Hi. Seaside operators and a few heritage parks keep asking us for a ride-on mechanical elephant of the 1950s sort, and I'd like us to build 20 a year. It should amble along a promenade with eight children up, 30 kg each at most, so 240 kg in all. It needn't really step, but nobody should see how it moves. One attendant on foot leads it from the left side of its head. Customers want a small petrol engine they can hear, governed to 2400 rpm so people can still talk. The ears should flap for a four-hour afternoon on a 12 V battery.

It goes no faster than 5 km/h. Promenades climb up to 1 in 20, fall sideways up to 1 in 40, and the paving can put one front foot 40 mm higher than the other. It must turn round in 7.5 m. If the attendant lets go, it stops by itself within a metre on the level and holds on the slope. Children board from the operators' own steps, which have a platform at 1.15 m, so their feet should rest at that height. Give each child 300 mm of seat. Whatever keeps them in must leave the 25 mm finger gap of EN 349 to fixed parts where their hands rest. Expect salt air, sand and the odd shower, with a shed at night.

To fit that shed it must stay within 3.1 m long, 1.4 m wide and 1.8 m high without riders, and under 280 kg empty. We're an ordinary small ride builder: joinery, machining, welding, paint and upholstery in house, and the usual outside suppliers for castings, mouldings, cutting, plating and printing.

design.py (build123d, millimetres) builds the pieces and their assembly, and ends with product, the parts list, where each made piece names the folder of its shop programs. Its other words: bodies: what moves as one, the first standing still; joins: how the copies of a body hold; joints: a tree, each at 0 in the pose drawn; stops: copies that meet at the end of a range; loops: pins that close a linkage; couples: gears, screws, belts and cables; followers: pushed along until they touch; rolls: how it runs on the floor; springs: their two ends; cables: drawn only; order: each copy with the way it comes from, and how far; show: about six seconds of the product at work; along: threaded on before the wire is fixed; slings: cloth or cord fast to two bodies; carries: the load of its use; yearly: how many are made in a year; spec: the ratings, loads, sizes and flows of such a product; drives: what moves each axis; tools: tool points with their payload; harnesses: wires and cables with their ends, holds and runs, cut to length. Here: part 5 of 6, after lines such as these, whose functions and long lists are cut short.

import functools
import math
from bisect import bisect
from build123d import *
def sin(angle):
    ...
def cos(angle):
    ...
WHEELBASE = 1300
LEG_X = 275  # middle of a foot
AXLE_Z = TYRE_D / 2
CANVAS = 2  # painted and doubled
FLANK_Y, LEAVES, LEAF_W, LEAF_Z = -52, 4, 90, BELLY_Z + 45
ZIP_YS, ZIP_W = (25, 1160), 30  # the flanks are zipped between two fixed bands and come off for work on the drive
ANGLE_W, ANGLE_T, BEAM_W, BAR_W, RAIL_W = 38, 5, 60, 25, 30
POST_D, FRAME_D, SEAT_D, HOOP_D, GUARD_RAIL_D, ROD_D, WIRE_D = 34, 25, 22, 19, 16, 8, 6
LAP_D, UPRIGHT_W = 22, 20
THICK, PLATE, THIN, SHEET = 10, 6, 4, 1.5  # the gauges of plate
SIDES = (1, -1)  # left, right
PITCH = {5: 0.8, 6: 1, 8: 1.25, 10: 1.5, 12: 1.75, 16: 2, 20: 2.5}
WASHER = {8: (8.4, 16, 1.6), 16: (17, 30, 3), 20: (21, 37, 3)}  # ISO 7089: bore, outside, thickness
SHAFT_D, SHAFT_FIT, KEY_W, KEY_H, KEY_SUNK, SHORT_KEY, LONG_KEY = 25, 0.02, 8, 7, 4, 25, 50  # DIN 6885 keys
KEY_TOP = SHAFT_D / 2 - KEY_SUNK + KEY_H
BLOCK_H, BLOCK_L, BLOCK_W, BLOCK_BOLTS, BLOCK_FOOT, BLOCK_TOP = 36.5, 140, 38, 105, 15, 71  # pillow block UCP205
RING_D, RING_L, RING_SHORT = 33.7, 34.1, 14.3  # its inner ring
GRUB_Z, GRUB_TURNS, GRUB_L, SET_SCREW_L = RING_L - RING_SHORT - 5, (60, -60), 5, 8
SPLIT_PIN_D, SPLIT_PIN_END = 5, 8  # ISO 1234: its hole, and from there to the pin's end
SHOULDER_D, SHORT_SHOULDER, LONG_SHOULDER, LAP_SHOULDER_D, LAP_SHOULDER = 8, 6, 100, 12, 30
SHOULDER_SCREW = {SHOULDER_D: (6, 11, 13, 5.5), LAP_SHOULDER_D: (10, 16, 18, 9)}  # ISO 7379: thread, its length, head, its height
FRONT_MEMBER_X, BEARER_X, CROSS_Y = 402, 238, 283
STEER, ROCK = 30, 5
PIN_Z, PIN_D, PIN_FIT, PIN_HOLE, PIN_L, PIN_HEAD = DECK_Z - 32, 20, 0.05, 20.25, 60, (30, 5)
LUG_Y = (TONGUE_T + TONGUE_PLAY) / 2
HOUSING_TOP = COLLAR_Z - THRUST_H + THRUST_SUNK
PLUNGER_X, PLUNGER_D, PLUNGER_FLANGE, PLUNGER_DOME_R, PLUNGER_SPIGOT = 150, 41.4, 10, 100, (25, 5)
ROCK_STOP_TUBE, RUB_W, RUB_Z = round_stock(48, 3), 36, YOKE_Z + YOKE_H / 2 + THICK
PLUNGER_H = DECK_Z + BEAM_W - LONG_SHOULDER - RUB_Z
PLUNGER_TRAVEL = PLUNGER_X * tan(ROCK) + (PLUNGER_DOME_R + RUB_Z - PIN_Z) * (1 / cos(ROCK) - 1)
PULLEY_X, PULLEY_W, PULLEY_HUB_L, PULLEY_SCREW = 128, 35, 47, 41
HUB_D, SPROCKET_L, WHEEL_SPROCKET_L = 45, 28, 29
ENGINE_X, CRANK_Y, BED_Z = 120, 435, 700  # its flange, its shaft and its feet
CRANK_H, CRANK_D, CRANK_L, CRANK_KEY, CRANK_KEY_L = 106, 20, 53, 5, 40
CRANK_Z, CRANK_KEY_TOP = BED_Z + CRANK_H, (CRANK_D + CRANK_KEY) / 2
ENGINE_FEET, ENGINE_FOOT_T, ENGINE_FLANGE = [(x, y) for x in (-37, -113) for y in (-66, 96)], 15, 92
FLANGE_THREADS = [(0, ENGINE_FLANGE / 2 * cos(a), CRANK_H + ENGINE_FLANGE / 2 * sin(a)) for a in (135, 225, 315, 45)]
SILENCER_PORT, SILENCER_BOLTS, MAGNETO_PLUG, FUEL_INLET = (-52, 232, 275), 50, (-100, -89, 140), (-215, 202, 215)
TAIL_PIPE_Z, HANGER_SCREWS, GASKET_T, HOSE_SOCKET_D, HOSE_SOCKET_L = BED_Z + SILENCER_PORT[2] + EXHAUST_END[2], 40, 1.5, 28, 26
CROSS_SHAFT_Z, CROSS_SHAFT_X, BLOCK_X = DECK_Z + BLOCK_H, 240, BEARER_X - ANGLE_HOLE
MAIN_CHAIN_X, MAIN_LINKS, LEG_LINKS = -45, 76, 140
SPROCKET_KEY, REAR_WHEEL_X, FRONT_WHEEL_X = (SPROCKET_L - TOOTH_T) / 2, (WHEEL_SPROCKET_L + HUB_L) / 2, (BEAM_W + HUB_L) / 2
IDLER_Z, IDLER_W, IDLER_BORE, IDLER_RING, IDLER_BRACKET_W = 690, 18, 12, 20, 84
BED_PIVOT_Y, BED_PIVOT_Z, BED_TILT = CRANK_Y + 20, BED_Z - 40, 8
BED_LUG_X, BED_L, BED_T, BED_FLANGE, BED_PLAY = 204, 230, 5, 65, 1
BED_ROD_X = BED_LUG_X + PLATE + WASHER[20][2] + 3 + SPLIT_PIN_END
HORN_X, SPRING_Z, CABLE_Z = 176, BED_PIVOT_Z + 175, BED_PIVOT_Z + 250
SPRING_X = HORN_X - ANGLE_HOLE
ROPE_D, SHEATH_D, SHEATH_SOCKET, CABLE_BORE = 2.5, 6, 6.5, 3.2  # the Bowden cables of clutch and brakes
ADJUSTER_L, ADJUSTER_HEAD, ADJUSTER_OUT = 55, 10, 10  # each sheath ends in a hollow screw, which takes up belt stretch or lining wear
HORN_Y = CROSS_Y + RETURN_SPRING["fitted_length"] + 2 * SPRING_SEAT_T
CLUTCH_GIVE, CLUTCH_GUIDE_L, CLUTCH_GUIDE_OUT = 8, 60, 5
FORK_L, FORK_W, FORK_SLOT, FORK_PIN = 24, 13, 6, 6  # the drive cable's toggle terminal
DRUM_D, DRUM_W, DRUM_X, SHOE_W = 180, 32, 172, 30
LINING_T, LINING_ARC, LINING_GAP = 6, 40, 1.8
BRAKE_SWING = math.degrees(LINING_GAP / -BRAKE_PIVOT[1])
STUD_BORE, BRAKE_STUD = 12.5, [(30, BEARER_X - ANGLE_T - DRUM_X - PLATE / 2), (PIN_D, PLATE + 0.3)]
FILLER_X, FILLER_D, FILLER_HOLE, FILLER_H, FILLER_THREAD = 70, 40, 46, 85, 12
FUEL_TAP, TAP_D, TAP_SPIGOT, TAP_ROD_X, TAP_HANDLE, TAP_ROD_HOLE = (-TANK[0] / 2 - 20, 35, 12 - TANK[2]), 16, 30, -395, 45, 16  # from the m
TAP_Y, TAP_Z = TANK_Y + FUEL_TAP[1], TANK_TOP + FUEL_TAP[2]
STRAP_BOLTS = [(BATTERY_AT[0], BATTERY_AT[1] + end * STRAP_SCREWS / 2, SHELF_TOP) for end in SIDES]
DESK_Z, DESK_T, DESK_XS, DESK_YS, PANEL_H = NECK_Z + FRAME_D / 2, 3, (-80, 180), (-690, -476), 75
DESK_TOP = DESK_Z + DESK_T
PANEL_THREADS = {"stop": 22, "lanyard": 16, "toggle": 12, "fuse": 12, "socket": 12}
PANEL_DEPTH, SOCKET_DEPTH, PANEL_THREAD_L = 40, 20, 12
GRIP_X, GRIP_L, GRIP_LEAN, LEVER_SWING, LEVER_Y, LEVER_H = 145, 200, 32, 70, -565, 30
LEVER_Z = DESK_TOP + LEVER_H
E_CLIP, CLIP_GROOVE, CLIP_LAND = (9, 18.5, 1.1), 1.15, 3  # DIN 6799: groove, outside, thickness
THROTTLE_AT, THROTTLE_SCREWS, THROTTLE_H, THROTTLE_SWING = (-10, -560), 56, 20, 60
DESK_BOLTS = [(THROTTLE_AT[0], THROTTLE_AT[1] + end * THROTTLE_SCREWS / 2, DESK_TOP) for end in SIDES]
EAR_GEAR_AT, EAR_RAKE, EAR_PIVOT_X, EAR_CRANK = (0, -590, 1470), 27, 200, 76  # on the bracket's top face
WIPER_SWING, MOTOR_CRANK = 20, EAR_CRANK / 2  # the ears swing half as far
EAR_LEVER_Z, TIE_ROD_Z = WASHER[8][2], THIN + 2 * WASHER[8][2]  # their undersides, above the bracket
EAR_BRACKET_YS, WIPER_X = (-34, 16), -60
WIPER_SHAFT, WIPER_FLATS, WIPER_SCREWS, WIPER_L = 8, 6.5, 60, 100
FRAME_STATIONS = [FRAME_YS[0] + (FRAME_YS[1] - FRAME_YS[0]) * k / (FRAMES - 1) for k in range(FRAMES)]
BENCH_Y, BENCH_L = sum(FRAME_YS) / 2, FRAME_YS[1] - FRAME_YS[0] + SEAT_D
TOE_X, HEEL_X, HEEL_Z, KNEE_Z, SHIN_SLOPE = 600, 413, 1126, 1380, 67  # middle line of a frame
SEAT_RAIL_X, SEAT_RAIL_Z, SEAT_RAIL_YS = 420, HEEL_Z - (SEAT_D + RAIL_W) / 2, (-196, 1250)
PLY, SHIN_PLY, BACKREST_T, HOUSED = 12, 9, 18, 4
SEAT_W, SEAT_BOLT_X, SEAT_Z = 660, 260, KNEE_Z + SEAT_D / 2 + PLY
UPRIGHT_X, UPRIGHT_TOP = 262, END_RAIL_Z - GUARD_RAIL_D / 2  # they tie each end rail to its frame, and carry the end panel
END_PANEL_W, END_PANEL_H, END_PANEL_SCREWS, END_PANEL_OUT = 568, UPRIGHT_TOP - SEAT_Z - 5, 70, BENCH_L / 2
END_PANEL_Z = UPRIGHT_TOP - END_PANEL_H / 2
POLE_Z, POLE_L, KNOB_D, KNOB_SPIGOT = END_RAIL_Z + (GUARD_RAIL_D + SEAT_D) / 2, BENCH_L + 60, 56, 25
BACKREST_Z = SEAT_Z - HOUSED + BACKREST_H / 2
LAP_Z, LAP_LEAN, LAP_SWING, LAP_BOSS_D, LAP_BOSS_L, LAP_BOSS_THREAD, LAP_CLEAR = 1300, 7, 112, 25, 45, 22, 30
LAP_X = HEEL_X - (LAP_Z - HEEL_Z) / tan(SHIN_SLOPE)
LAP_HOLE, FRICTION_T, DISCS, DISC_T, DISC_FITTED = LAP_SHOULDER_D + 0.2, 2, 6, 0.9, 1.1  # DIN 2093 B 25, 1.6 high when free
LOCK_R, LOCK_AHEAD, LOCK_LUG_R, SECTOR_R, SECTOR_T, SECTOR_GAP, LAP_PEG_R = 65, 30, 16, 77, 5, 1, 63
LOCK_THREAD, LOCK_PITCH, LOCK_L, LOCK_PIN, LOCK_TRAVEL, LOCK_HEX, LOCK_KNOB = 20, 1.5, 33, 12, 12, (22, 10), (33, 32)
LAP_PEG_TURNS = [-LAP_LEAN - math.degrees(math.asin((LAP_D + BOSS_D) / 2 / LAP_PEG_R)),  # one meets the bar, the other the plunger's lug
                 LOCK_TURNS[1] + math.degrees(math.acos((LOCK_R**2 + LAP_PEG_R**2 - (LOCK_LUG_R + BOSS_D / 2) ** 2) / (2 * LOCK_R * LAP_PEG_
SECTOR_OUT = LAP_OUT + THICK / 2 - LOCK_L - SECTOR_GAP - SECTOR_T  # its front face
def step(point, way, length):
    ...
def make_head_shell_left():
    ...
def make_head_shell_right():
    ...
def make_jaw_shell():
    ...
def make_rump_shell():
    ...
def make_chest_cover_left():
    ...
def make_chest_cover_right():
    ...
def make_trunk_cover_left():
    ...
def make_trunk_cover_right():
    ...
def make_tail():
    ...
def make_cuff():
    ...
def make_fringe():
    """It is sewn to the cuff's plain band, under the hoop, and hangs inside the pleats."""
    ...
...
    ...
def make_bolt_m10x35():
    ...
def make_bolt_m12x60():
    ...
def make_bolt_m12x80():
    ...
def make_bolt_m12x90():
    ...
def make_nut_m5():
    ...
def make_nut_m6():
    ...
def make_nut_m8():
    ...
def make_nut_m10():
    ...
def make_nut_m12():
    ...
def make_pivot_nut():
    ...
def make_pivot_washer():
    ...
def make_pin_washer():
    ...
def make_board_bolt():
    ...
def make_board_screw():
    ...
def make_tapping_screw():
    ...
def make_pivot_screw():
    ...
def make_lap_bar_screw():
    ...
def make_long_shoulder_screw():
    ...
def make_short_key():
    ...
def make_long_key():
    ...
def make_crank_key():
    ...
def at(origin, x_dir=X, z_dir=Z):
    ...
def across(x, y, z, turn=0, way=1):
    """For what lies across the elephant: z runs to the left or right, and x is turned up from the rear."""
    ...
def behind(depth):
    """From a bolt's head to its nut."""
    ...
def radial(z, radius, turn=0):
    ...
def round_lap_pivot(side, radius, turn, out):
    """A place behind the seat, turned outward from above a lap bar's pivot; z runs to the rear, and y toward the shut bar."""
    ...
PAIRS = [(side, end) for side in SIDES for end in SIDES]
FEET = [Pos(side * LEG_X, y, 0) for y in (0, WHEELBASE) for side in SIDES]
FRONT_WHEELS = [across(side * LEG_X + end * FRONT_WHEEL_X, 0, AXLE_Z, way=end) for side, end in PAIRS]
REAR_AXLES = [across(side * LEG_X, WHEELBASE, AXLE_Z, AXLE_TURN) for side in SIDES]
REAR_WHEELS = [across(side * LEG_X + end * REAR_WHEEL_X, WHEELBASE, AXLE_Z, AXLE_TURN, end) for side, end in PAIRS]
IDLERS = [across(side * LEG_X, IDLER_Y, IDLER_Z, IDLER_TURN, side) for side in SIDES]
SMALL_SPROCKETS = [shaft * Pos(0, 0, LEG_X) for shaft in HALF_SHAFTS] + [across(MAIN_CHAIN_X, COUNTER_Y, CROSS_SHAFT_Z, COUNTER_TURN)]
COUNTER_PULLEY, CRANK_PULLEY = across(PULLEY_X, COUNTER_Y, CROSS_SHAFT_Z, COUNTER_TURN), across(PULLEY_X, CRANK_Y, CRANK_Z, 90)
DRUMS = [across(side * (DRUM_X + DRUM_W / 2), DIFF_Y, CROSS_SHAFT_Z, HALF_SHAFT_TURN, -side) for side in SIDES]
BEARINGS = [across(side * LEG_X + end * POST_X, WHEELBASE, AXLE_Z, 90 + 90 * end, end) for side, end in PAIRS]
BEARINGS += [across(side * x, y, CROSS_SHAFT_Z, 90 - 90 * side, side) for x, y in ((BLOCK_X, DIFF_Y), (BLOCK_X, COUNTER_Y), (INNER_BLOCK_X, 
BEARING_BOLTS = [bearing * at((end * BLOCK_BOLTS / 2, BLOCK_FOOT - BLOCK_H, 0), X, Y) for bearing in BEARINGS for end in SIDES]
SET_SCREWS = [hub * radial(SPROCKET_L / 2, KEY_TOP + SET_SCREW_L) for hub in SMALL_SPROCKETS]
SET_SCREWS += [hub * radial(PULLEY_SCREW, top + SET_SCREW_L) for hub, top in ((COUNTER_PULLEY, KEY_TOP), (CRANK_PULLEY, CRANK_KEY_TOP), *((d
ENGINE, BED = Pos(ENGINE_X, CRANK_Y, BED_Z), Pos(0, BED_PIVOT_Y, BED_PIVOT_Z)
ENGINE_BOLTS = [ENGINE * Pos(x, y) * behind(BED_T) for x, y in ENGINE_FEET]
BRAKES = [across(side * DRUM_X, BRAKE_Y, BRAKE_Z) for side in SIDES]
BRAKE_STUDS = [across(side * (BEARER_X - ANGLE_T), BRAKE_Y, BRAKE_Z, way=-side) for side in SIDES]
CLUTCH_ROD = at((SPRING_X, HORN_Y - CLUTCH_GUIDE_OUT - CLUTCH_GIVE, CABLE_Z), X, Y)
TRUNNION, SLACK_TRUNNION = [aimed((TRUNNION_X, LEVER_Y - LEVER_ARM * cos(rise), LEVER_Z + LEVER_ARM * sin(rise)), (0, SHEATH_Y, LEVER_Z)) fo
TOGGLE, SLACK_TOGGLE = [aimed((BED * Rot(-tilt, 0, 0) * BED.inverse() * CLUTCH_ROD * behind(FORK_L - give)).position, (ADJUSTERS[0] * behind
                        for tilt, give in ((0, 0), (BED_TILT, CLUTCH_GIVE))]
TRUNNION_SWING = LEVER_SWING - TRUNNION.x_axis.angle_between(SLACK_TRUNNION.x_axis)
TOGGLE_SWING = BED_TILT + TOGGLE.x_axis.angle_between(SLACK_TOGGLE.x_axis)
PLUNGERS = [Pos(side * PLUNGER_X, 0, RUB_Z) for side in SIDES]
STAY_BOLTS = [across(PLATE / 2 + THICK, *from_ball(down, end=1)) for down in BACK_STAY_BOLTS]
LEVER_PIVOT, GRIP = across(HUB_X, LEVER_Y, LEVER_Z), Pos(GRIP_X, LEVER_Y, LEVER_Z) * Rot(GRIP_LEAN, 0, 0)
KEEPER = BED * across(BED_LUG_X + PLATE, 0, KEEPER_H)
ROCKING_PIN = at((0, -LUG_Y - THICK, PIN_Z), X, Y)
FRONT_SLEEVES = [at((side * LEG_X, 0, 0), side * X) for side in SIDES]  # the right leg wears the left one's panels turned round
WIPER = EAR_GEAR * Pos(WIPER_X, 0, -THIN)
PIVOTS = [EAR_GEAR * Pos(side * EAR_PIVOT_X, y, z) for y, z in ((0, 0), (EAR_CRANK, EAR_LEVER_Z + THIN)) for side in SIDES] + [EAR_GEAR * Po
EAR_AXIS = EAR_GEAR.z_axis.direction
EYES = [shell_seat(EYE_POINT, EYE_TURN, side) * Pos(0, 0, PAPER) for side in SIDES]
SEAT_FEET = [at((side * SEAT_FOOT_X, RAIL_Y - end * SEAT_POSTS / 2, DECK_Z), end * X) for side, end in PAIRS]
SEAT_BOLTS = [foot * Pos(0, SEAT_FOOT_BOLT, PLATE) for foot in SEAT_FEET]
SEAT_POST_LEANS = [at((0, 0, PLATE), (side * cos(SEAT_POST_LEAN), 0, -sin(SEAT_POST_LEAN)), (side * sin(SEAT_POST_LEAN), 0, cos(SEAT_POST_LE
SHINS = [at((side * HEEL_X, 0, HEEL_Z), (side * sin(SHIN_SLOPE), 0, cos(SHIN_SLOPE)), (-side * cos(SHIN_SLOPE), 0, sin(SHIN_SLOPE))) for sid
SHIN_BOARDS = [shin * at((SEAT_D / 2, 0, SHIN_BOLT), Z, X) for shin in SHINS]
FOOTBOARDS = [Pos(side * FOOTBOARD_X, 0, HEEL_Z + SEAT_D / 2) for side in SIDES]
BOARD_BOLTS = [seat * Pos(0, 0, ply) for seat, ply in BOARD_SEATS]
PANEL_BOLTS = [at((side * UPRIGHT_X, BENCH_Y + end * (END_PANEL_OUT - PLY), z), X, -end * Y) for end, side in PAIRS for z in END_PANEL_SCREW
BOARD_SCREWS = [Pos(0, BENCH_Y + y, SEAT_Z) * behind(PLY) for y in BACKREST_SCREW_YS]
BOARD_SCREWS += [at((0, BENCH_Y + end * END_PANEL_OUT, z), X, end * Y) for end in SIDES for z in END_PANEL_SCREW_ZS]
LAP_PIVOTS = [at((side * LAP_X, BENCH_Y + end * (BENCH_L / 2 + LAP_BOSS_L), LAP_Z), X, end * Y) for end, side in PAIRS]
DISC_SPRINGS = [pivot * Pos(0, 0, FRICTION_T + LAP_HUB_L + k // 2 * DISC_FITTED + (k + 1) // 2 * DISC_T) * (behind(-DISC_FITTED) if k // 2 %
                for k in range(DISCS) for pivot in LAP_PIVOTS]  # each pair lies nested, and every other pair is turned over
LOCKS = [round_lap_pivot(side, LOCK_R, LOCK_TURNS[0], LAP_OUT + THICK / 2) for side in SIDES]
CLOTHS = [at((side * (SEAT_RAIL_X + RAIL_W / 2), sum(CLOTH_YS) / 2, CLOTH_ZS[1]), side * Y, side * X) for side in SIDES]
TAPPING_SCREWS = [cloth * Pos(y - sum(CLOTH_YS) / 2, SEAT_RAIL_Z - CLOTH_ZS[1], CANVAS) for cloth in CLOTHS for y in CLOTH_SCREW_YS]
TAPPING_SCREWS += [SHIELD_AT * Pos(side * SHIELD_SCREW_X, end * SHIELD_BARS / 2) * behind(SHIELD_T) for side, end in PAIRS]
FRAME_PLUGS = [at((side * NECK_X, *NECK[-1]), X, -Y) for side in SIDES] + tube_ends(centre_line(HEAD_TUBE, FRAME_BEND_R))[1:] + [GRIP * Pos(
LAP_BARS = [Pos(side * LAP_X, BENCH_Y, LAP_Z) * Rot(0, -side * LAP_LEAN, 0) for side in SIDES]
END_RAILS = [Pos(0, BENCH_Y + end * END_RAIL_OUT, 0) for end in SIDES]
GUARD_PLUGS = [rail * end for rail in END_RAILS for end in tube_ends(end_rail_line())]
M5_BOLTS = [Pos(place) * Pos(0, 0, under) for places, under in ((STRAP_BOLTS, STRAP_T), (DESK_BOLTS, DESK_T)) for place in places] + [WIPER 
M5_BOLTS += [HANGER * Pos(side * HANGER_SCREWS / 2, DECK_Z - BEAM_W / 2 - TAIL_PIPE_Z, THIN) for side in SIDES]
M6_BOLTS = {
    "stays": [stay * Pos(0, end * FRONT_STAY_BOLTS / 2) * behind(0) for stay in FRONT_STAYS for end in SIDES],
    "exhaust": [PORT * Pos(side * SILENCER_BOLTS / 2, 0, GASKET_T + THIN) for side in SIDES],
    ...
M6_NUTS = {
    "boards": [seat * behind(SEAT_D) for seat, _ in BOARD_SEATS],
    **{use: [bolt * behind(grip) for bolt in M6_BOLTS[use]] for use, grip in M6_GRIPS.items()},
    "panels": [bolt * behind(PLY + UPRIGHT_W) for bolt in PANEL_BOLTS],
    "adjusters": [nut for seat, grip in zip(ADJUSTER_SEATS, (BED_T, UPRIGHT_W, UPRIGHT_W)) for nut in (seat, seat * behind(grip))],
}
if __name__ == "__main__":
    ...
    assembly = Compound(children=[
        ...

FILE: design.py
        *([ear_seat(side).location * behind(0) for side in SIDES] * make_ear_pad()),  # Ear pad
        EAR_GEAR * Pos(0, EAR_CRANK, TIE_ROD_Z) * make_tie_rod(),  # Tie rod-1

        *([at((side * SEAT_RAIL_X, 0, SEAT_RAIL_Z), side * X, Y) for side in SIDES] * make_seat_rail()),  # Seat rail
        *([Pos(foot.position) * lean for foot, lean in zip(SEAT_FEET, SEAT_POST_LEANS)] * make_seat_post()),  # Seat post
        *(SEAT_FEET * make_seat_foot()),  # Seat foot
        *([at((side * TOE_X, y, HEEL_Z), Z, -side * X) for side in SIDES for y in FRAME_STATIONS] * make_foot_tube()),  # Foot tube
        *([Pos(0, y, 0) * shin for shin in SHINS for y in FRAME_STATIONS] * make_shin_tube()),  # Shin tube
        *([across(0, y, KNEE_Z, 90) for y in FRAME_STATIONS] * make_top_tube()),  # Top tube
        *([at((side * TOE_X, BENCH_Y, HEEL_Z), X, Y) for side in SIDES] * make_edge_tube()),  # Edge tube
        *(END_RAILS * make_end_rail()),  # End rail
        *([Pos(side * UPRIGHT_X, BENCH_Y + end * (BENCH_L + UPRIGHT_W) / 2, 0) for end, side in PAIRS] * make_rail_upright()),  # Rail upright
        at((0, BENCH_Y, POLE_Z), X, Y) * make_back_pole(),  # Back pole-1
        *([at((0, BENCH_Y + end * POLE_L / 2, POLE_Z), X, end * Y) for end in SIDES] * make_pole_knob()),  # Pole knob
        *(LAP_PIVOTS * make_lap_bar_boss()),  # Lap bar boss
        *(LAP_BARS * make_lap_bar()),  # Lap bar
        *([pivot * Pos(0, 0, FRICTION_T) for pivot in LAP_PIVOTS] * make_lap_bar_hub()),  # Lap bar hub
        *(LAP_PIVOTS * make_friction_washer()),  # Friction washer
        *(DISC_SPRINGS * make_disc_spring()),  # Disc spring
        *([at((side * LAP_X, BENCH_Y + SECTOR_OUT + (1 + side) * SECTOR_T / 2, LAP_Z), side * X, -side * Y) for side in SIDES] * make_lap_bar_sector()),  # Lap bar sector
        *([round_lap_pivot(side, LAP_PEG_R, turn, SECTOR_OUT) for turn in LAP_PEG_TURNS for side in SIDES] * make_lap_bar_peg()),  # Lap bar peg
        *([lock * Pos(0, 0, -THICK) for lock in LOCKS] * make_lock_lug()),  # Lock lug
        *(LOCKS * make_lock_body()),  # Lock body
        *(LOCKS * make_lock_pin()),  # Lock pin
        Pos(0, BENCH_Y, SEAT_Z - PLY) * make_seat_board(),  # Seat board-1
        *([Pos(0, BENCH_Y, 0) * place for place in SHIN_BOARDS] * make_shin_board()),  # Shin board
        *([Pos(0, BENCH_Y, 0) * place for place in FOOTBOARDS] * make_footboard()),  # Footboard
        at((BACKREST_T / 2, BENCH_Y, BACKREST_Z), Z, -X) * make_backrest(),  # Backrest-1
        *([at((0, BENCH_Y + end * (END_PANEL_OUT - PLY), END_PANEL_Z), Z, end * Y) for end in SIDES] * make_end_panel()),  # End panel
        *(CLOTHS * make_side_cloth()),  # Side cloth
        *([cloth * Pos(0, 0, CANVAS) for cloth in CLOTHS] * make_cloth_braid()),  # Cloth braid

        Pos() * make_flank_cover(),  # Flank cover-1
        Pos() * make_front_band(),  # Front band-1
        Pos() * make_rear_band(),  # Rear band-1
        *([Pos(0, y, 0) for y in ZIP_YS] * make_flank_zip()),  # Flank zip
        *([at((0, FLANK_Y - k * CANVAS, 0), X, -Y) for k in range(LEAVES)] * make_bellows_leaf()),  # Bellows leaf
        Pos() * make_rump_shell(),  # Rump shell-1
        Pos() * make_tail(),  # Tail-1
        Pos() * make_chest_cover_left(),  # Chest cover left-1
        Pos() * make_chest_cover_right(),  # Chest cover right-1
        *(FRONT_SLEEVES * make_front_sleeve_fore()),  # Front sleeve fore
        *(FRONT_SLEEVES * make_front_sleeve_aft()),  # Front sleeve aft
        Pos(LEG_X, WHEELBASE, 0) * make_rear_sleeve_left_fore(),  # Rear sleeve left fore-1
        Pos(LEG_X, WHEELBASE, 0) * make_rear_sleeve_left_aft(),  # Rear sleeve left aft-1
        Pos(-LEG_X, WHEELBASE, 0) * make_rear_sleeve_right_fore(),  # Rear sleeve right fore-1
        Pos(-LEG_X, WHEELBASE, 0) * make_rear_sleeve_right_aft(),  # Rear sleeve right aft-1
        *(FEET * make_cuff()),  # Cuff
        *(FEET * make_fringe()),  # Fringe
        Pos() * make_head_shell_left(),  # Head shell left-1
        Pos() * make_head_shell_right(),  # Head shell right-1
        Pos() * make_jaw_shell(),  # Jaw shell-1
        Pos() * make_trunk_cover_left(),  # Trunk cover left-1
        Pos() * make_trunk_cover_right(),  # Trunk cover right-1
        Pos() * make_ear_left(),  # Ear left-1
        Pos() * make_ear_right(),  # Ear right-1
        Pos() * make_head_cap(),  # Head cap-1
        Pos() * make_cap_braid(),  # Cap braid-1
        *(EYES * make_eyelids()),  # Eyelids
        *(EYES * make_eye()),  # Eye

        *(M5_BOLTS * make_bolt_m5x12()),  # Bolt M5x12
        *(sum(M6_BOLTS.values(), []) * make_bolt_m6x16()),  # Bolt M6x16
        *(ENGINE_BOLTS * make_bolt_m8x30()),  # Bolt M8x30
        KEEPER * make_bolt_m12x80(),  # Bolt M12x80-1
        *((BEARING_BOLTS[:8] + SEAT_BOLTS) * make_bolt_m10x25()),  # Bolt M10x25
        *((BEARING_BOLTS[8:] + STAY_BOLTS) * make_bolt_m10x35()),  # Bolt M10x35
        *([idler * Pos(0, 0, IDLER_W / 2) for idler in IDLERS] * make_bolt_m12x60()),  # Bolt M12x60
        *([stud * Pos(0, 0, sum(length for _, length in BRAKE_STUD)) for stud in BRAKE_STUDS] * make_bolt_m12x90()),  # Bolt M12x90
        *((BOARD_BOLTS + PANEL_BOLTS) * make_board_bolt()),  # Board bolt
        *(BOARD_SCREWS * make_board_screw()),  # Board screw
        *(PIVOTS * make_pivot_screw()),  # Pivot screw
        *([*(plunger * Pos(0, 0, PLUNGER_H) for plunger in PLUNGERS), CLUTCH_ROD, LEVER_PIVOT] * make_long_shoulder_screw()),  # Long shoulder screw
        *(LAP_PIVOTS * make_lap_bar_screw()),  # Lap bar screw
        *(SET_SCREWS * make_set_screw()),  # Set screw
        *(TAPPING_SCREWS * make_tapping_screw()),  # Tapping screw
        *(FRAME_PLUGS * make_frame_plug()),  # Frame plug
        *(GUARD_PLUGS * make_guard_plug()),  # Guard plug
        *([at((side * SEAT_RAIL_X, SEAT_RAIL_YS[end > 0], SEAT_RAIL_Z), X, end * Y) for end, side in PAIRS] * make_rail_plug()),  # Rail plug
        *([Pos(place) * behind(sheet) for places, sheet in ((STRAP_BOLTS, SHEET), (DESK_BOLTS, DESK_T)) for place in places] * make_nut_m5()),  # Nut M5
        *(sum(M6_NUTS.values(), []) * make_nut_m6()),  # Nut M6
        *([bolt * behind(BED_T + ENGINE_FOOT_T) for bolt in ENGINE_BOLTS] * make_nut_m8()),  # Nut M8
        *([bolt * behind(grip) for bolts, grip in ((BEARING_BOLTS[8:], ANGLE_T + BLOCK_FOOT), (SEAT_BOLTS, ANGLE_T + PLATE), (STAY_BOLTS, THICK + PLATE)) for bolt in bolts] * make_nut_m10()),  # Nut M10
        *([*(idler * behind(LEG_X - BEARER_X) for idler in IDLERS), *(stud * behind(ANGLE_T + PLATE) for stud in BRAKE_STUDS), KEEPER * behind(PLATE)] * make_nut_m12()),  # Nut M12
        *([*(pivot * behind(THIN) for pivot in PIVOTS), EAR_GEAR * Pos(WIPER_X, 0, EAR_LEVER_Z + THIN), LEVER_PIVOT * behind(THIN)] * make_pivot_nut()),  # Pivot nut
        *(PIVOTS * make_pivot_washer()),  # Pivot washer
        *([*(BED * across(side * (BED_LUG_X + PLATE), 0, 0, way=side) for side in SIDES), ROCKING_PIN * Pos(0, 0, 2 * (LUG_Y + THICK))] * make_pin_washer()),  # Pin washer
        *([*(BED * at((side * (BED_ROD_X - SPLIT_PIN_END), 0, 0), Y) for side in SIDES), ROCKING_PIN * radial(PIN_L - SPLIT_PIN_END, 0)] * make_split_pin()),  # Split pin
        *(([hub * Pos(0, 0, SPROCKET_KEY) for hub in SMALL_SPROCKETS] + REAR_AXLES) * make_short_key()),  # Short key
        *([*REAR_WHEELS, *(hub * Pos(0, 0, PULLEY_HUB_L / 2) for hub in (COUNTER_PULLEY, *DRUMS))] * make_long_key()),  # Long key
        across(ENGINE_X + CRANK_L - CRANK_KEY_L / 2, CRANK_Y, CRANK_Z, 90) * make_crank_key(),  # Crank key-1
    ])


# ---------------------------------------------------------------- product
def copies(name, first=1, last=None):
    return [f"{name}-{k}" for k in range(first, (last or first) + 1)]


def named(text):
    """Copies from a list such as "Spine, Tyre-2, Cuff-1..4"."""
    entries = [entry.strip().partition("-") for entry in text.split(",")]
    return [copy for name, _, numbers in entries for copy in copies(name, *map(int, (numbers or "1").split("..")))]


def numbered(name, places, use, first=1, last=None):
    """The copies of a fastener that serve one use."""
    before = sum(map(len, list(places.values())[:list(places).index(use)]))
    return f"{name}-{before + first}..{before + (last or len(places[use]))}"


m6_bolts, m6_nuts = functools.partial(numbered, "Bolt M6x16", M6_BOLTS), functools.partial(numbered, "Nut M6", M6_NUTS)


def made(names, material, finish, **more):
    return {name: {"folder": name.lower().replace(" ", "_"), "material": material, "finish": finish, **more} for name in names.split(", ")}


def bought(what, grams, finish="zinc steel", material="steel", **more):
    return {"bought": what, "grams": grams, "finish": finish, "material": material, **more}


def thread(d, start, way, length, male=False, pitch=None):
    return {"male": male, "d": d, "pitch": pitch or PITCH[d], "from": list(start), "to": list(step(start, way, length))}


def hub_thread(z, key_top):
    return [thread(6, (key_top, 0, z), X, HUB_D / 2 - key_top)]


def panel_thread(name):
    return [thread(PANEL_THREADS[name], ORIGIN, -Z, PANEL_THREAD_L, True, 1)]


def ring_nut(name, height, grams):
    return bought(f"panel nut M{PANEL_THREADS[name]} x 1", grams, threads=[thread(PANEL_THREADS[name], ORIGIN, Z, height, pitch=1)])


def joined(how, first, others):
    return [[named(first)[0], other, how] for other in named(others)]


def paired(how, firsts, seconds):
    return [[a, b, how] for a, b in zip(named(firsts), named(seconds))]


def sleeve_panels(end):
    return f"Front sleeve {end}-1..2, Rear sleeve left {end}, Rear sleeve right {end}"


def hinge(name, on, moves, place, axis, **more):
    return {"name": name, "type": "hinge", "on": on, "moves": moves, "at": list(place), "axis": list(axis), **more}


def slide(name, on, place, axis, travel):
    return {**hinge(name, on, name, place, axis, range=[0, travel]), "type": "slide"}


def spring(name, sizes, first, second, start, way):
    return {"copy": named(name)[0], "from": [first, list(start)], "to": [second, list(step(start, way, sizes["fitted_length"]))]}


def put(names, way=None, travel=60):
    what = {"put": [names] if names[0] == "@" else named(names)}
    return {**what, "from": list(way), "travel": travel} if way else what


def led(names, *moves):
    return {**put(names), "path": [list(move) for move in moves]}


def singly(names, *moves):
    return [led(name, *moves) for name in named(names)]


def laced(names):
    return {**put(names), "in_place": "threaded"}


def each_side(name, way=X, travel=60, first=1):
    return [put(f"{name}-{first + k}", side * way, travel) for k, side in enumerate(SIDES)]


def screwed(name, places, first=1, travel=20):
    """Each copy comes along its own axis."""
    return [put(f"{name}-{first + k}", place.z_axis.direction, travel) for k, place in enumerate(places)]


def group(name, *steps):
    return {"group": name, "steps": list(steps)}


STEEL, FRAME_PAINT, SEAT_PAINT, BOARD_PAINT, HIDE, CLOTH_RED, BRAID_GOLD = "mild steel S235", "black paint", "#c9bf9f paint", "#b79a4e paint", "#77787a paint", "#7d2a26 fabric", "#e6dcc0 fabric"
ORIGIN = (0, 0, 0)
PETROL_ENGINE, PILLOW_BLOCK = "air-cooled petrol motor 163 cc, 2 kW at 2400 rpm, magneto, rope start, without tank", "plummer block with sealed ball bearing UCP205"
WHEEL, THRUST_BEARING = "pneumatic barrow wheel 3.00-8, sealed ball bearings, bore 25", "axial ball bearing 51107, 35 x 52 x 12"
DRIVE_WHEEL = "pneumatic drive wheel 3.00-8, plain steel hub 75 long, bore 25, keyway 8"
DIFFERENTIAL, IDLER = "chain-driven differential gearbox, 08B-1 45 teeth, half shafts 25 mm", "idler sprocket 08B-1, 15 teeth, with ball bearing, bore 12"
TOGGLE_TERMINAL = f"swage toggle terminal for {ROPE_D} mm wire rope, fork with M6 inside"
INDEX_PLUNGER = f"index plunger M{LOCK_THREAD}x{LOCK_PITCH}, pin {LOCK_PIN}, travel {LOCK_TRAVEL}, no rest position"
WIPER_MOTOR, THROTTLE = f"oscillating wiper gear motor 12 V 18 W, 2 N m, sweep {2 * WIPER_SWING} degrees", "friction throttle lever with Bowden cable"
PANEL_NAMES = {"stop": "latching mushroom stop button 22 mm, one closing contact 6 A", "lanyard": "lanyard kill switch 16 mm, closes when pulled, 5 A",
               "toggle": "push-pull switch 12 mm, 12 V 10 A", "fuse": "panel fuse holder 12 mm with fuse 5 x 20, 5 A", "socket": "DC panel socket 5.5 x 2.5, 12 mm, 5 A"}
PETROL_TANK = "steel petrol tank 3.5 l, with straps, quarter-turn tap and its extension rod, filler neck and vented locking cap"

PIECES = {
    **made("Side rail, Front member, Rear beam, Cross member, Bearer left, Bearer right, Rocking lug, Rocking stop, Engine lug, Idler bracket, Rear post, Sole plate, Leg brace, Rear stay, Foot hoop, "
           "Body hoop, Spine, Slotted housing, Spring post, Stop peg, Swivel housing, Ball end, Cross beam, Front post, Foot block, Front stay, Neck tube, Neck bar, Ball post, Head tube, "
           "Brow bar, Nape bar, Shell pad, Upper trunk ring, Middle trunk ring, Lower trunk ring, Engine plate, Plate horn, Brake lever, Brake shoe, Control desk, Steering bar, Lever lug, "
           "Drive lever, Lever hub, Battery stop, Ear bracket, Shield bar, Back stop, Brake post, Housing post, Housing diagonal, Hoop tab, Beam stub, Apex plate, Stay lug, Back stay, Rub plate, "
           "Thigh hoop, Front thigh stay, Rear thigh stay, Thigh stub, Case boss, Clutch guide, Tank bar, Battery shelf, Desk bar, Outer lever lug, Stop bracket, "
           "Stub bearer left, Stub bearer right, Cable arm, Cable post, Sheath strut, Sheath block, Ear gusset, Tap rod lug", STEEL, FRAME_PAINT),
    **made("Front axle", "structural steel S355", FRAME_PAINT),
    **made("Swivel pin", "structural steel S355", "blackened steel"),
    **made("Lock sector, Exhaust flange, Exhaust pipe, Tail pipe, Pipe hanger", STEEL, "blackened steel"),
    **made("Rocking pin, Plate pivot, Rear axle, Countershaft", "steel C45", "blackened steel"),
    **made("Swivel washer, Axle spacer, Idler spacer, Spring seat, Brake stud, Battery strap, Motor arm, Ear lever, Ear pad, Tie rod, Trunnion", STEEL, "zinc steel"),
    **made("Heat shield, Belt guard, Chain guard, Under tray, Chain case left, Chain case right, Drip pan, Pan end, Drain stub", "aluminium 5052-H32", "aluminium"),
    **made("Rocking bush, Swivel bush, Plunger", "phosphor bronze", "bronze"),
    **made("Return spring, Clutch spring, Brake spring, Rocking spring", "spring steel", "blackened steel"),
    **made("Battery pad", "foam", "black rubber"),
    **made("Felt ring", "felt", "grey felt"),
    **made("Filler collar", "rubber NBR", "grey rubber"),
    **made("Seat rail, Seat post, Seat foot, Foot tube, Shin tube, Top tube, Edge tube, End rail, Rail upright, Back pole, Lap bar boss, Lap bar hub, Lap bar sector, Lap bar peg, Lock lug", STEEL, SEAT_PAINT),
    **made("Lap bar", "structural steel S355", SEAT_PAINT),
    **made("Seat board, Shin board, Footboard, Backrest, End panel", "plywood", BOARD_PAINT),
    **made("Pole knob", "beech", SEAT_PAINT),
    **made("Flank cover, Front band, Rear band, Bellows leaf, Rump shell, Tail, Chest cover left, Chest cover right, Front sleeve fore, Front sleeve aft, Rear sleeve left fore, "
           "Rear sleeve left aft, Rear sleeve right fore, Rear sleeve right aft, Cuff, Head shell left, Head shell right, Jaw shell, Trunk cover left, Trunk cover right, "
           "Ear left, Ear right", "fabric", HIDE),
    **made("Side cloth, Head cap", "fabric", CLOTH_RED),
    **made("Cloth braid, Cap braid", "fabric", BRAID_GOLD),
    **made("Fringe", "fabric", "#77787a fabric"),
    **made("Eyelids", "resin", HIDE),
    **made("Eye", "resin", "black paint"),
    **made("Inner leg brace", STEEL, FRAME_PAINT),

    "Engine": bought(PETROL_ENGINE, 10900, "aluminium", "aluminium",
                     threads=[thread(8, place, -X, 18) for place in FLANGE_THREADS] + [thread(6, step(SILENCER_PORT, X, side * SILENCER_BOLTS / 2), -Y, 14) for side in SIDES]),
    "Engine cowl": bought(PETROL_ENGINE, 2100, "#2f5238 paint"),
    "Exhaust gasket": bought(f"exhaust gasket, graphite on steel, {GASKET_T} thick, holes {SILENCER_BOLTS} apart", 7, "blackened steel"),
    "Exhaust clamp": bought("bolt hose clamp 26 to 28, stainless, with the slit socket that is welded to the exhaust hose as sold", 65, "steel", "stainless steel 304"),
    "Fuel tank": bought(PETROL_TANK, 1150, "#2f5238 paint", threads=[thread(FILLER_D, (FILLER_X, 0, FILLER_H), -Z, FILLER_THREAD + 3, True, 2)]),
    "Filler cap": bought(PETROL_TANK, 70, HIDE, threads=[thread(FILLER_D, ORIGIN, -Z, FILLER_THREAD, pitch=2)]),
    "Tap rod": bought(PETROL_TANK, 65),
    "Crankshaft": bought(PETROL_ENGINE, 250, "steel"),
    "Engine pulley": bought("V-belt pulley SPA 75, 2 grooves, bore 20, keyway 5", 950, "cast iron", "cast iron", threads=hub_thread(PULLEY_SCREW, CRANK_KEY_TOP)),
    "Large pulley": bought("V-belt pulley SPA 300, 2 grooves, bore 25, keyway 8", 6000, "cast iron", "cast iron", threads=hub_thread(PULLEY_SCREW, KEY_TOP)),
    "Brake drum": bought(f"flat pulley {DRUM_D} x {DRUM_W}, straight rim, bore 25, keyway 8", 1900, "cast iron", "cast iron", threads=hub_thread(PULLEY_SCREW, KEY_TOP)),
    "V belt": bought("V-belt A, 13 x 8, inside length 1500", 161, "black rubber", "rubber", flexible=True),
    "Small sprocket": bought("sprocket 08B-1, 15 teeth, bore 25, keyway 8", 303, "steel", threads=hub_thread(SPROCKET_L / 2, KEY_TOP)),
    "Wheel sprocket": bought("sprocket 08B-1, 45 teeth, bore 25, keyway 8", 1700, "steel"),
    "Idler sprocket": bought(IDLER, 170, "steel"),
    "Idler ring": bought(IDLER, 28, "steel"),
    "Main chain": bought(f"roller chain 08B-1, simplex, {MAIN_LINKS} pitches", 680, "blackened steel"),
    "Leg chain": bought(f"roller chain 08B-1, simplex, {LEG_LINKS} pitches", 1210, "blackened steel"),
    "Differential": bought(DIFFERENTIAL, 5200, "cast iron"),
    "Half shaft": bought(DIFFERENTIAL, 1150, "steel"),
    "Pillow block": bought(PILLOW_BLOCK, 715, "#35506e paint", "cast iron"),
    "Bearing ring": bought(PILLOW_BLOCK, 86, "steel", threads=[thread(6, radial(GRUB_Z, SHAFT_D / 2, turn).position, (cos(turn), sin(turn), 0), (RING_D - SHAFT_D) / 2) for turn in GRUB_TURNS]),
    "Tyre": bought(WHEEL, 1400, "black rubber", "rubber"),

    "Front rim": bought(WHEEL, 1600, "dark grey paint"),
    "Rear tyre": bought(DRIVE_WHEEL, 1400, "black rubber", "rubber"),
    "Rear rim": bought(DRIVE_WHEEL, 1700, "dark grey paint"),
    "Wheel bearings": bought(WHEEL, 180, "steel"),
    "Thrust race": bought(THRUST_BEARING, 52, "steel"),
    "Thrust washer": bought(THRUST_BEARING, 32, "steel"),
    "Cable adjuster": bought(f"Bowden adjusting screw M6 x {ADJUSTER_L}, hollow", 10, threads=[thread(6, ORIGIN, -Z, ADJUSTER_L, True)]),
    "Cable terminal": bought(TOGGLE_TERMINAL, 28, threads=[thread(6, ORIGIN, Z, FORK_L - 10)]),
    "Terminal eye": bought(TOGGLE_TERMINAL, 9),
    "Cable eye": bought("swaged eye for 2.5 mm wire rope, for an M6 bolt", 7),
    "Brake lining": bought(f"woven brake lining {SHOE_W} x {LINING_T}, 65 long", 17, "brown paint", "phenolic laminate"),
    "Wiper motor": bought(WIPER_MOTOR, 780, "black paint", threads=[thread(5, (side * WIPER_SCREWS / 2, 0, 0), -Z, 10) for side in SIDES]),
    "Wiper shaft": bought(WIPER_MOTOR, 20, "steel", threads=[thread(6, (0, 0, 2 * THIN + WASHER[8][2] - 0.3), Z, 9, True)]),
    "Battery": bought("sealed lead-acid battery 12 V 9 Ah, 151 x 65 x 94", 2550, "black plastic", "ABS"),
    "Stop button": bought(PANEL_NAMES["stop"], 60, "red plastic", "PA6", threads=panel_thread("stop")),
    "Lanyard switch": bought(PANEL_NAMES["lanyard"], 30, "black plastic", "PA6", threads=panel_thread("lanyard")),  # its wrist cord is left off
    "Ear switch": bought(PANEL_NAMES["toggle"], 20, "chrome", "brass", threads=panel_thread("toggle")),
    "Fuse holder": bought(PANEL_NAMES["fuse"], 10, "black plastic", "bakelite", threads=panel_thread("fuse")),
    "Charging socket": bought(PANEL_NAMES["socket"], 8, "black plastic", "PA6", threads=panel_thread("socket")),
    "Stop button nut": ring_nut("stop", 4, 8),
    "Lanyard switch nut": ring_nut("lanyard", 4, 4.5),
    "Panel nut": ring_nut("fuse", 3, 1.9),
    "Throttle base": bought(THROTTLE, 70, "chrome", "zinc"),
    "Throttle lever": bought(THROTTLE, 40, "chrome", "zinc"),
    "Lock body": bought(INDEX_PLUNGER, 66, threads=[thread(LOCK_THREAD, ORIGIN, -Z, LOCK_L, True, LOCK_PITCH)]),
    "Lock pin": bought(INDEX_PLUNGER, 66, "blackened steel"),
    "Friction washer": bought(f"friction washer of woven lining, {LAP_BOSS_D} x {LAP_HOLE} x {FRICTION_T}", 1.2, "brown paint", "phenolic laminate"),
    "Disc spring": bought("Belleville washer 25 x 12.2 x 0.9, 1.6 high when free, 850 N as fitted at 1.1", 2.64, "blackened steel", "spring steel"),
    "Flank zip": bought(f"open-ended zip No. 10, on tape {ZIP_W} wide, 2 m long", 70, "#77787a fabric", "fabric"),

    **{f"Bolt M{d}x{length}": bought(f"serrated hex flange bolt M{d} x {length}, fully threaded, class 8.8, zinc plated, DIN 6921", grams, threads=[thread(d, ORIGIN, -Z, length, True)])
       for d, length, grams in ((5, 12, 4), (6, 16, 8), (8, 30, 20), (10, 25, 30), (10, 35, 35), (12, 60, 72), (12, 80, 87), (12, 90, 95))},
    **{f"Nut M{d}": bought(f"serrated flange nut M{d}, class 8, zinc plated, DIN 6923", grams, threads=[thread(d, ORIGIN, Z, d)]) for d, grams in ((5, 2), (6, 3), (8, 7), (10, 11), (12, 18))},
    **{name: bought(f"shoulder screw ISO7379 {d} x {length}, M{SHOULDER_SCREW[d][0]}, with thread lock", grams, "blackened steel", threads=[thread(SHOULDER_SCREW[d][0], ORIGIN, -Z, SHOULDER_SCREW[d][1], True)])
       for name, d, length, grams in (("Pivot screw", SHOULDER_D, SHORT_SHOULDER, 10), ("Lap bar screw", LAP_SHOULDER_D, LAP_SHOULDER, 52), ("Long shoulder screw", SHOULDER_D, LONG_SHOULDER, 47))},
    **{f"{name} plug": bought(f"ribbed end plug for tube {size}", grams, "black plastic", "LDPE")
       for name, size, grams in (("Frame", FRAME_D, 4), ("Guard", GUARD_RAIL_D, 1.5), ("Rail", f"{RAIL_W} x {RAIL_W}", 7))},
    "Board bolt": bought("flanged button head screw M6 x 40, class 10.9, zinc plated, head 13.6", 10, threads=[thread(6, ORIGIN, -Z, 40, True)]),
    "Board screw": {"bought": "TAPPING 4.2x38"},
    "Tapping screw": {"bought": "TAPPING 4.8x13"},
    "Set screw": {"bought": f"ISO4026 M6x{SET_SCREW_L}"},  # these and the grub screws go in with thread lock
    "Grub screw": {"bought": f"ISO4026 M6x{GRUB_L}"},
    "Pivot nut": {"bought": "ISO7040 M6"},
    "Axle nut": {"bought": "ISO7040 M16"},
    "Swivel nut": {"bought": "ISO7040 M20"},
    "Pivot washer": {"bought": "ISO7089 M8"},
    "Axle washer": {"bought": "ISO7089 M16"},
    "Pin washer": {"bought": "ISO7089 M20"},
    "Wide washer": bought("large washer ISO 7093 8.4 x 24 x 2, zinc plated", 6),
    "Split pin": bought("split pin ISO 1234 5 x 32, soft steel", 5, set=True),
    "Trunnion clip": {"bought": f"DIN6799 {E_CLIP[0]}"},
    "Short key": bought("feather key DIN 6885 A 8 x 7 x 25, steel C45", 10, "steel"),
    "Long key": bought("feather key DIN 6885 A 8 x 7 x 50, steel C45", 21, "steel"),
    "Crank key": bought("feather key DIN 6885 A 5 x 5 x 40, steel C45", 8, "steel"),
}

HANDS = ("left", "right")
FRONT_WHEEL_NAMES = [f"front wheel {k}" for k in range(1, 5)]
BODIES = {
    "body": named("Rear beam"),
    "swivel": named("Swivel pin, Rocking bush, Lock sector, Thrust washer, Swivel washer, Swivel nut"),
    "front": named("Cross beam, Swivel housing, Swivel bush-1..2, Thrust race, Felt ring, Stop peg, Rub plate-1..2, Front post-1..4, Foot block-1..2, Front axle-1..2, Front stay-1..2, Foot hoop-1..2, "
                   "Foot hoop-5..6, Front thigh stay-1..2, Wheel bearings-1..4, Axle washer-1..4, Axle nut-1..4, Neck tube-1..2, Neck bar-1..2, Beam stub-1..2, Ball post, Ball end, Apex plate, "
                   "Stay lug, Back stay, Bolt M10x35-13..14, Nut M10-17..18, Head tube, Brow bar, Nape bar, Shell pad-1..4, Upper trunk ring, Middle trunk ring, Lower trunk ring, "
                   "Control desk, Desk bar, Stop bracket, Lever lug, Outer lever lug, Sheath strut, Sheath block, Long shoulder screw-4, Pivot nut-7, Throttle base, Bolt M5x12-3..6, Nut M5-3..4, Frame plug-1..3, "
                   "Stop button, Lanyard switch, Ear switch, Stop button nut, Lanyard switch nut, Panel nut-1, Ear bracket, Ear gusset, Wiper motor, "
                   "Pivot screw-1..2, Pivot washer-1..2, Pivot nut-1..2, Chest cover left, Chest cover right, Front sleeve fore-1..2, Front sleeve aft-1..2, Cuff-1..2, Fringe-1..2, "
                   "Head shell left, Head shell right, Jaw shell, Trunk cover left, Trunk cover right, "
                   f"Ear left, Ear right, Head cap, Cap braid, Eyelids-1..2, Eye-1..2, {m6_bolts('stays')}, {m6_nuts('stays')}"),
    **{f"{hand} plunger": named(f"Plunger-{k}, Long shoulder screw-{k}") for k, hand in enumerate(HANDS, 1)},
    **{name: named(f"Front rim-{k}, Tyre-{k}") for k, name in enumerate(FRONT_WHEEL_NAMES, 1)},
    **{f"{hand} rear wheels": named(f"Rear axle-{k}, Wheel sprocket-{k}, Short key-{k + 3}, Grub screw-{4 * k - 3}..{4 * k}")
       + [copy for name in ("Rear rim", "Rear tyre", "Long key", "Axle spacer", "Bearing ring") for copy in copies(name, 2 * k - 1, 2 * k)] for k, hand in enumerate(HANDS, 1)},
    **{f"{hand} half shaft": named(f"Half shaft-{k}, Small sprocket-{k}, Short key-{k}, Set screw-{k}, Bearing ring-{k + 4}, Grub screw-{2 * k + 7}..{2 * k + 8}, "
                                   f"Brake drum-{k}, Long key-{k + 5}, Set screw-{k + 5}, Bearing ring-{k + 8}, Grub screw-{2 * k + 15}..{2 * k + 16}") for k, hand in enumerate(HANDS, 1)},
    **{f"{hand} brake": named(f"Brake lever-{k}, Brake shoe-{k}, Brake lining-{k}, Cable eye-{k}, {m6_bolts('levers', k, k)}, {m6_nuts('levers', k, k)}") for k, hand in enumerate(HANDS, 1)},
    **{f"{hand} idler": copies("Idler sprocket", k) for k, hand in enumerate(HANDS, 1)},
    "differential": named("Differential"),
    "countershaft": named("Countershaft, Small sprocket-3, Short key-3, Large pulley, Long key-5, Set screw-3..4, Bearing ring-7..8, Grub screw-13..16"),
    "engine": named("Engine plate, Plate horn, Spring seat-2, Clutch guide, Clutch spring, Back stop, Engine, Engine cowl, Exhaust gasket, Exhaust flange, Exhaust pipe, Exhaust clamp-1, "
                    f"Bolt M8x30-1..4, Nut M8-1..4, {m6_bolts('exhaust')}, {m6_bolts('horn')}"),
    "clutch rod": named("Long shoulder screw-3, Cable terminal, Wide washer"),
    "toggle": named("Terminal eye"),
    "crankshaft": named("Crankshaft, Engine pulley, Crank key, Set screw-5"),
    "drive lever": named("Lever hub, Drive lever-1..2, Steering bar, Frame plug-4"),
    "trunnion": named("Trunnion, Trunnion clip-1..2"),
    "throttle": named("Throttle lever"),
    "fuel tap": named("Tap rod"),
    "motor arm": named("Wiper shaft, Motor arm, Pivot screw-5, Pivot washer-5, Pivot nut-5..6"),
    "tie rod": named("Tie rod"),
    **{f"{hand} ear": named(f"Ear lever-{k}, Ear pad-{k}, Pivot screw-{k + 2}, Pivot washer-{k + 2}, Pivot nut-{k + 2}") for k, hand in enumerate(HANDS, 1)},
    **{f"{hand} lap bar": named(f"Lap bar-{k}, Lap bar hub-{k}, Lap bar hub-{k + 2}, Lock lug-{k}, Lock body-{k}") for k, hand in enumerate(HANDS, 1)},
    **{f"{hand} lock": copies("Lock pin", k) for k, hand in enumerate(HANDS, 1)},
}

JOINS = [
    *joined("weld", "Rear beam", "Side rail-1..2, Bearer left, Bearer right, Stub bearer left, Stub bearer right, Rear post-1..4, Body hoop-3, Spine, Brake post-1..2"),
    *joined("weld", "Front member", "Side rail-1..2, Rocking lug-1..2, Rocking stop-1..2, Body hoop-1, Housing post-1..2"),
    *joined("weld", "Cross member", "Side rail-1..2, Bearer left, Bearer right, Spring post, Cable post-1..2"),
    *joined("weld", "Side rail-1", "Body hoop-2, Leg brace-1, Housing diagonal-1, Battery shelf"),
    *joined("weld", "Side rail-2", "Body hoop-2, Leg brace-2, Housing diagonal-2"),
    *joined("weld", "Bearer left", "Cable post-1, Engine lug-1, Idler bracket-1, Inner leg brace-1, Case boss-1..2, Battery shelf"),
    *joined("weld", "Bearer right", "Cable post-2, Engine lug-2, Idler bracket-2, Inner leg brace-2, Case boss-3..4"),
    *joined("weld", "Spine", "Body hoop-2..3, Slotted housing, Shield bar-1..2, Tank bar-1..2"),
    *joined("weld", "Slotted housing", "Housing post-1..2, Housing diagonal-1..2, Hoop tab"),
    *joined("weld", "Body hoop-1", "Hoop tab"),
    *joined("weld", "Battery shelf", "Battery stop-1..2"),
    *[join for k in (1, 2) for join in (*joined("weld", f"Front thigh stay-{k}", f"Foot hoop-{k + 4}, Front post-{2 * k - 1}..{2 * k}"),
                                        *joined("weld", f"Rear thigh stay-{k}", f"Thigh hoop-{k}, Rear post-{2 * k - 1}..{2 * k}"),
                                        *joined("weld", f"Thigh stub-{k}", f"Thigh hoop-{k}, Leg brace-{k}"))],
    *paired("weld", "Sole plate-1..4, Sole plate-1..4, Sole plate-1, Sole plate-4, Sole plate-2..3", "Rear post-1..4, Rear stay-1..4, Leg brace-1..2, Inner leg brace-1..2"),
    *paired("weld", "Foot hoop-1..3, Foot hoop-3..4, Foot hoop-4", "Front stay-1..2, Rear stay-1..4"),
    *joined("weld", "Swivel pin", "Lock sector"),
    *joined("press", "Swivel pin", "Rocking bush"),
    *joined("press", "Swivel housing", "Swivel bush-1..2"),
    *joined("weld", "Cross beam", "Swivel housing, Stop peg, Front post-1..4, Neck tube-1..2, Beam stub-1..2, Rub plate-1..2"),
    *joined("weld", "Foot block-1", "Front post-1..2, Front axle-1"),  # each axle is welded inside its block, clear of the wheel bearings
    *joined("weld", "Foot block-2", "Front post-3..4, Front axle-2"),
    *[join for tube in named("Neck tube-1..2") for join in joined("weld", tube, "Neck bar-1..2, Control desk, Nape bar")],
    *joined("weld", "Ball post", "Beam stub-2, Neck bar-1, Ball end, Head tube, Apex plate"),
    *joined("weld", "Beam stub-1", "Stay lug"),
    *joined("weld", "Head tube", "Neck bar-2, Brow bar, Ear gusset, Upper trunk ring, Middle trunk ring, Lower trunk ring"),
    *paired("weld", "Shell pad-1..4, Desk bar", "Brow bar, Nape bar, Brow bar, Nape bar, Neck tube-1"),
    *joined("weld", "Control desk", "Desk bar, Stop bracket, Lever lug, Outer lever lug"),
    *joined("weld", "Sheath strut", "Nape bar, Sheath block"),
    *joined("weld", "Lever hub", "Drive lever-1..2, Steering bar"),
    *joined("weld", "Engine plate", "Plate horn, Back stop"),
    *paired("weld", "Plate horn, Brake lever-1..2, Exhaust flange, Pipe hanger", "Clutch guide, Brake shoe-1..2, Exhaust pipe, Tail pipe"),
    *paired("weld", "Cable arm, Tap rod lug, Ear gusset", "Spring post, Body hoop-3, Ear bracket"),
    *paired("clamp", "Exhaust clamp-1..2", "Exhaust pipe, Tail pipe"),
    *joined("weld", "Drip pan", "Pan end-1..2, Drain stub"),
    *paired("press", "Frame plug-1..4, Rail plug-1..4, Filler collar", "Neck tube-1..2, Head tube, Steering bar, Seat rail-1..2, Seat rail-1..2, Fuel tank"),
    *paired("press", "Guard plug-1..4", "End rail-1, End rail-1, End rail-2, End rail-2"),
    *joined("glue", "Battery strap", "Battery pad"),
    *paired("glue", "Brake shoe-1..2", "Brake lining-1..2"),
    *paired("weld", "Seat post-1..4, Foot tube-1..8, Top tube-1..4, Top tube-1..4", "Seat foot-1..4, Shin tube-1..8, Shin tube-1..8"),
    *joined("weld", "Seat rail-1", "Seat post-1..2, Foot tube-1..4"),
    *joined("weld", "Seat rail-2", "Seat post-3..4, Foot tube-5..8"),
    *joined("weld", "Edge tube-1", "Foot tube-1..4, End rail-1..2"),
    *joined("weld", "Edge tube-2", "Foot tube-5..8, End rail-1..2"),
    *joined("weld", "Back pole", "End rail-1..2"),
    *paired("weld", "Lap bar boss-1..4", "Shin tube-4, Shin tube-8, Shin tube-1, Shin tube-5"),
    *[join for k in (1, 2) for join in (*joined("weld", f"Lap bar-{k}", f"Lap bar hub-{k}, Lap bar hub-{k + 2}, Lock lug-{k}"),
                                        *joined("weld", f"Lap bar sector-{k}", f"Lap bar boss-{k}, Lap bar peg-{k}, Lap bar peg-{k + 2}"))],
    *joined("glue", "Back pole", "Pole knob-1..2"),
    *paired("sew", "Side cloth-1..2", "Cloth braid-1..2"),
    *paired("glue", "Front band, Rear band", "Body hoop-1, Body hoop-3"),
    *paired("sew", "Flank zip-1..2, Flank zip-1..2", "Front band, Rear band, Flank cover, Flank cover"),
    *joined("sew", "Rear band", "Rump shell, Rear sleeve left fore, Rear sleeve right fore"),
    *joined("sew", "Rump shell", "Tail"),
    *paired("glue", "Cuff-1..4", "Foot hoop-1..4"),
    *paired("sew", "Cuff-1..4", "Fringe-1..4"),
    *paired("sew", f"{sleeve_panels('fore')}, Chest cover left, Trunk cover left", f"{sleeve_panels('aft')}, Chest cover right, Trunk cover right"),
    # The front sleeves only hang over their cuffs: to change a wheel, cuff and hoop come down with their stay and the sleeve is rolled up.
    *[join for end in ("fore", "aft") for join in (*paired("sew", "Cuff-3..4", f"Rear sleeve left {end}, Rear sleeve right {end}"),
                                                   *paired("glue", sleeve_panels(end), "Foot hoop-5..6, Thigh hoop-1..2"))],
    *paired("sew", f"Front band, Bellows leaf-1..{LEAVES - 1}", f"Bellows leaf-1..{LEAVES}"),  # along the outer and the inner edge in turn
    *joined("sew", "Chest cover left", f"Bellows leaf-{LEAVES}, Front sleeve fore-1, Head shell left, Jaw shell"),
    *joined("sew", "Chest cover right", f"Bellows leaf-{LEAVES}, Front sleeve aft-2, Head shell right, Jaw shell"),
    *joined("glue", "Head shell left", "Shell pad-1..2, Eyelids-1, Eye-1, Head cap"),
    *joined("glue", "Head shell right", "Shell pad-3..4, Eyelids-2, Eye-2, Head cap"),
    *paired("glue", "Head shell left, Head shell left, Head shell right", "Head shell right, Jaw shell, Jaw shell"),
    *joined("sew", "Head shell left", "Trunk cover left, Ear left"),
    *joined("sew", "Head shell right", "Trunk cover right, Ear right"),
    *paired("weld", "Ear lever-1..2", "Ear pad-1..2"),
    *paired("glue", "Ear left, Ear right", "Ear pad-1..2"),
    *joined("sew", "Head cap", "Cap braid"),
]

SIDED = list(zip((1, 2), SIDES, HANDS))
JOINTS = [
    hinge("rocking", "body", "swivel", (0, 0, PIN_Z), Y, range=[-ROCK, ROCK], holds_by="load"),  # the ground turns it
    hinge("steering", "swivel", "front", (0, 0, HOUSING_TOP), Z, range=[-STEER, STEER], holds_by="hand"),
    *[slide(f"{hand} plunger", "body", (side * PLUNGER_X, 0, RUB_Z + PLUNGER_H), Z, round(PLUNGER_TRAVEL, 2)) for _, side, hand in SIDED],
    *[hinge(name, "front", name, wheel.position, X) for name, wheel in zip(FRONT_WHEEL_NAMES, FRONT_WHEELS)],
    *[hinge(f"{hand} rear wheels", "body", f"{hand} rear wheels", (side * LEG_X, WHEELBASE, AXLE_Z), X) for _, side, hand in SIDED],
    *[hinge(f"{hand} half shaft", "body", f"{hand} half shaft", (side * BLOCK_X, DIFF_Y, CROSS_SHAFT_Z), X) for _, side, hand in SIDED],
    *[hinge(f"{hand} idler", "body", f"{hand} idler", (side * LEG_X, IDLER_Y, IDLER_Z), X) for _, side, hand in SIDED],
    hinge("differential", "body", "differential", (0, DIFF_Y, CROSS_SHAFT_Z), X),
    hinge("countershaft", "body", "countershaft", (0, COUNTER_Y, CROSS_SHAFT_Z), X),
    hinge("engine plate", "body", "engine", BED.position, -X, range=[0, BED_TILT]),
    slide("clutch rod", "engine", (SPRING_X, HORN_Y, CABLE_Z), Y, CLUTCH_GIVE),
    hinge("toggle", "clutch rod", "toggle", TOGGLE.position, X),
    *[hinge(f"{hand} brake", "body", f"{hand} brake", brake.position, -X, range=[0, BRAKE_SWING]) for hand, brake in zip(HANDS, BRAKES)],
    hinge("crankshaft", "engine", "crankshaft", (ENGINE_X, CRANK_Y, CRANK_Z), X),
    hinge("drive lever", "front", "drive lever", (GRIP_X, LEVER_Y, LEVER_Z), -X, range=[0, LEVER_SWING], holds_by="hand"),
    hinge("trunnion", "drive lever", "trunnion", TRUNNION.position, X),
    hinge("throttle", "front", "throttle", (*THROTTLE_AT, DESK_TOP + THROTTLE_H), -Z, range=[0, THROTTLE_SWING], holds_by=named("Throttle base, Throttle lever")),
    hinge("fuel tap", "body", "fuel tap", (FUEL_TAP[0], TAP_Y, TAP_Z), X, range=[0, 90], holds_by=named("Fuel tank, Tap rod")),
    hinge("ears", "front", "motor arm", WIPER.position, EAR_AXIS, range=[-WIPER_SWING, WIPER_SWING]),
    *[hinge(f"{hand} ear", "front", f"{hand} ear", pivot.position, EAR_AXIS) for hand, pivot in zip(HANDS, PIVOTS)],
    hinge("tie rod", "left ear", "tie rod", PIVOTS[2].position, EAR_AXIS),
    *[hinge(f"{hand} lap bar", "body", f"{hand} lap bar", (side * LAP_X, BENCH_Y, LAP_Z), side * Y, range=[0, LAP_SWING],
            after={f"{hand} lock": LOCK_TRAVEL}, holds_by=named(f"Lock pin-{k}, Lap bar sector-{k}")) for k, side, hand in SIDED],
    *[slide(f"{hand} lock", f"{hand} lap bar", lock.position, Y, LOCK_TRAVEL) for hand, lock in zip(HANDS, LOCKS)],
]

COUPLES = [
    {"follows": "left half shaft", "drive": "left rear wheels", "between": named("Small sprocket-1, Wheel sprocket-1"), "belt": "Leg chain-1"},
    # In a bend the half shafts differ and the case turns at their mean; 1:1 holds straight ahead
    {"follows": "differential", "drive": "left half shaft", "ratio": 1, "between": named("Differential, Half shaft-1"), "unit": True},
    {"follows": "right half shaft", "drive": "differential", "ratio": 1, "between": named("Half shaft-2, Differential"), "unit": True},
    {"follows": "right rear wheels", "drive": "right half shaft", "between": named("Wheel sprocket-2, Small sprocket-2"), "belt": "Leg chain-2"},
    *[{"follows": f"{hand} idler", "drive": f"{hand} half shaft", "between": named(f"Idler sprocket-{k}, Small sprocket-{k}"), "belt": f"Leg chain-{k}", "crossed": True} for k, _, hand in SIDED],
    {"follows": "countershaft", "drive": "differential", "between": named("Small sprocket-3, Differential"), "belt": "Main chain-1"},
    {"follows": "crankshaft", "drive": "countershaft", "between": named("Engine pulley, Large pulley"), "belt": "V belt-1"},  # both belts drive, and only while tight
    # These are mean ratios: the clutch spring gives only once the belts are tight, and the brake cables fall slack once the shoes bear
    {"follows": "engine plate", "drive": "drive lever", "ratio": BED_TILT / LEVER_SWING, "cable": True},
    {"follows": "clutch rod", "drive": "drive lever", "ratio": CLUTCH_GIVE / LEVER_SWING, "cable": True},
    *[{"follows": f"{hand} brake", "drive": "drive lever", "ratio": BRAKE_SWING / LEVER_SWING, "cable": True} for hand in HANDS],
    {"follows": "trunnion", "drive": "drive lever", "ratio": TRUNNION_SWING / LEVER_SWING, "cable": True},
    {"follows": "toggle", "drive": "drive lever", "ratio": TOGGLE_SWING / LEVER_SWING, "cable": True},
]


def bearing_steps(k, travel):
    """A pillow block slides on, and its grub screws are set."""
    place = BEARINGS[k - 1]
    return [put(f"Pillow block-{k}, Bearing ring-{k}", place.z_axis.direction, travel), *screwed("Grub screw", [place * radial(0, 0, turn) for turn in GRUB_TURNS], 2 * k - 1, GRUB_L)]


def hub_steps(hub, key_name, k, way, travel):
    return [put(key_name, SET_SCREWS[k - 1].z_axis.direction, 20), put(hub, way, travel), *screwed("Set screw", [SET_SCREWS[k - 1]], k, 12)]


def eye_steps(k, side):
    return [put(f"Cable eye-{k}", side * X, 10), put(m6_bolts("levers", k, k), side * X, 20), put(m6_nuts("levers", k, k), -side * X, 12)]


def adjuster_steps(k):
    return [put(m6_nuts("adjusters", 2 * k - 1, 2 * k - 1), -Y, 20), put(f"Cable adjuster-{k}", -Y, ADJUSTER_L), put(m6_nuts("adjusters", 2 * k, 2 * k), Y, 45)]


def brake_steps(k, side):
    return [group(f"brake {k}", put(f"Brake lever-{k}"), put(f"Brake shoe-{k}", Y), put(f"Brake lining-{k}", Y)),
            put(f"Brake stud-{k}", -side * X, 110), put(f"@brake {k}", -side * X, 50), put(f"Bolt M12x90-{k}", -side * X, 122 if side > 0 else 300),
            put(f"Nut M12-{k + 2}", side * X, 20), put(f"Brake spring-{k}", Z)]


def thigh_steps(hoop, stay):
    return [group(hoop.lower(), put(hoop), put(stay, -Z)), put("@" + hoop.lower(), -Z, 400)]


def rear_axle_steps(k):
    pair = list(zip((2 * k - 1, 2 * k), SIDES))
    return [group(f"rear axle {k}", put(f"Rear axle-{k}"), put(f"Short key-{k + 3}, Long key-{2 * k - 1}..{2 * k}", REAR_AXLES[0].x_axis.direction, 20), put(f"Wheel sprocket-{k}", X, 160),
                  *[put(f"Rear rim-{n}, Rear tyre-{n}", end * X, 140) for n, end in pair], *each_side("Axle spacer", first=2 * k - 1), *[move for n, _ in pair for move in bearing_steps(n, 50)]),
            put(f"@rear axle {k}", -Z, 250), put(f"Bolt M10x25-{4 * k - 3}..{4 * k}", -Z, 30)]
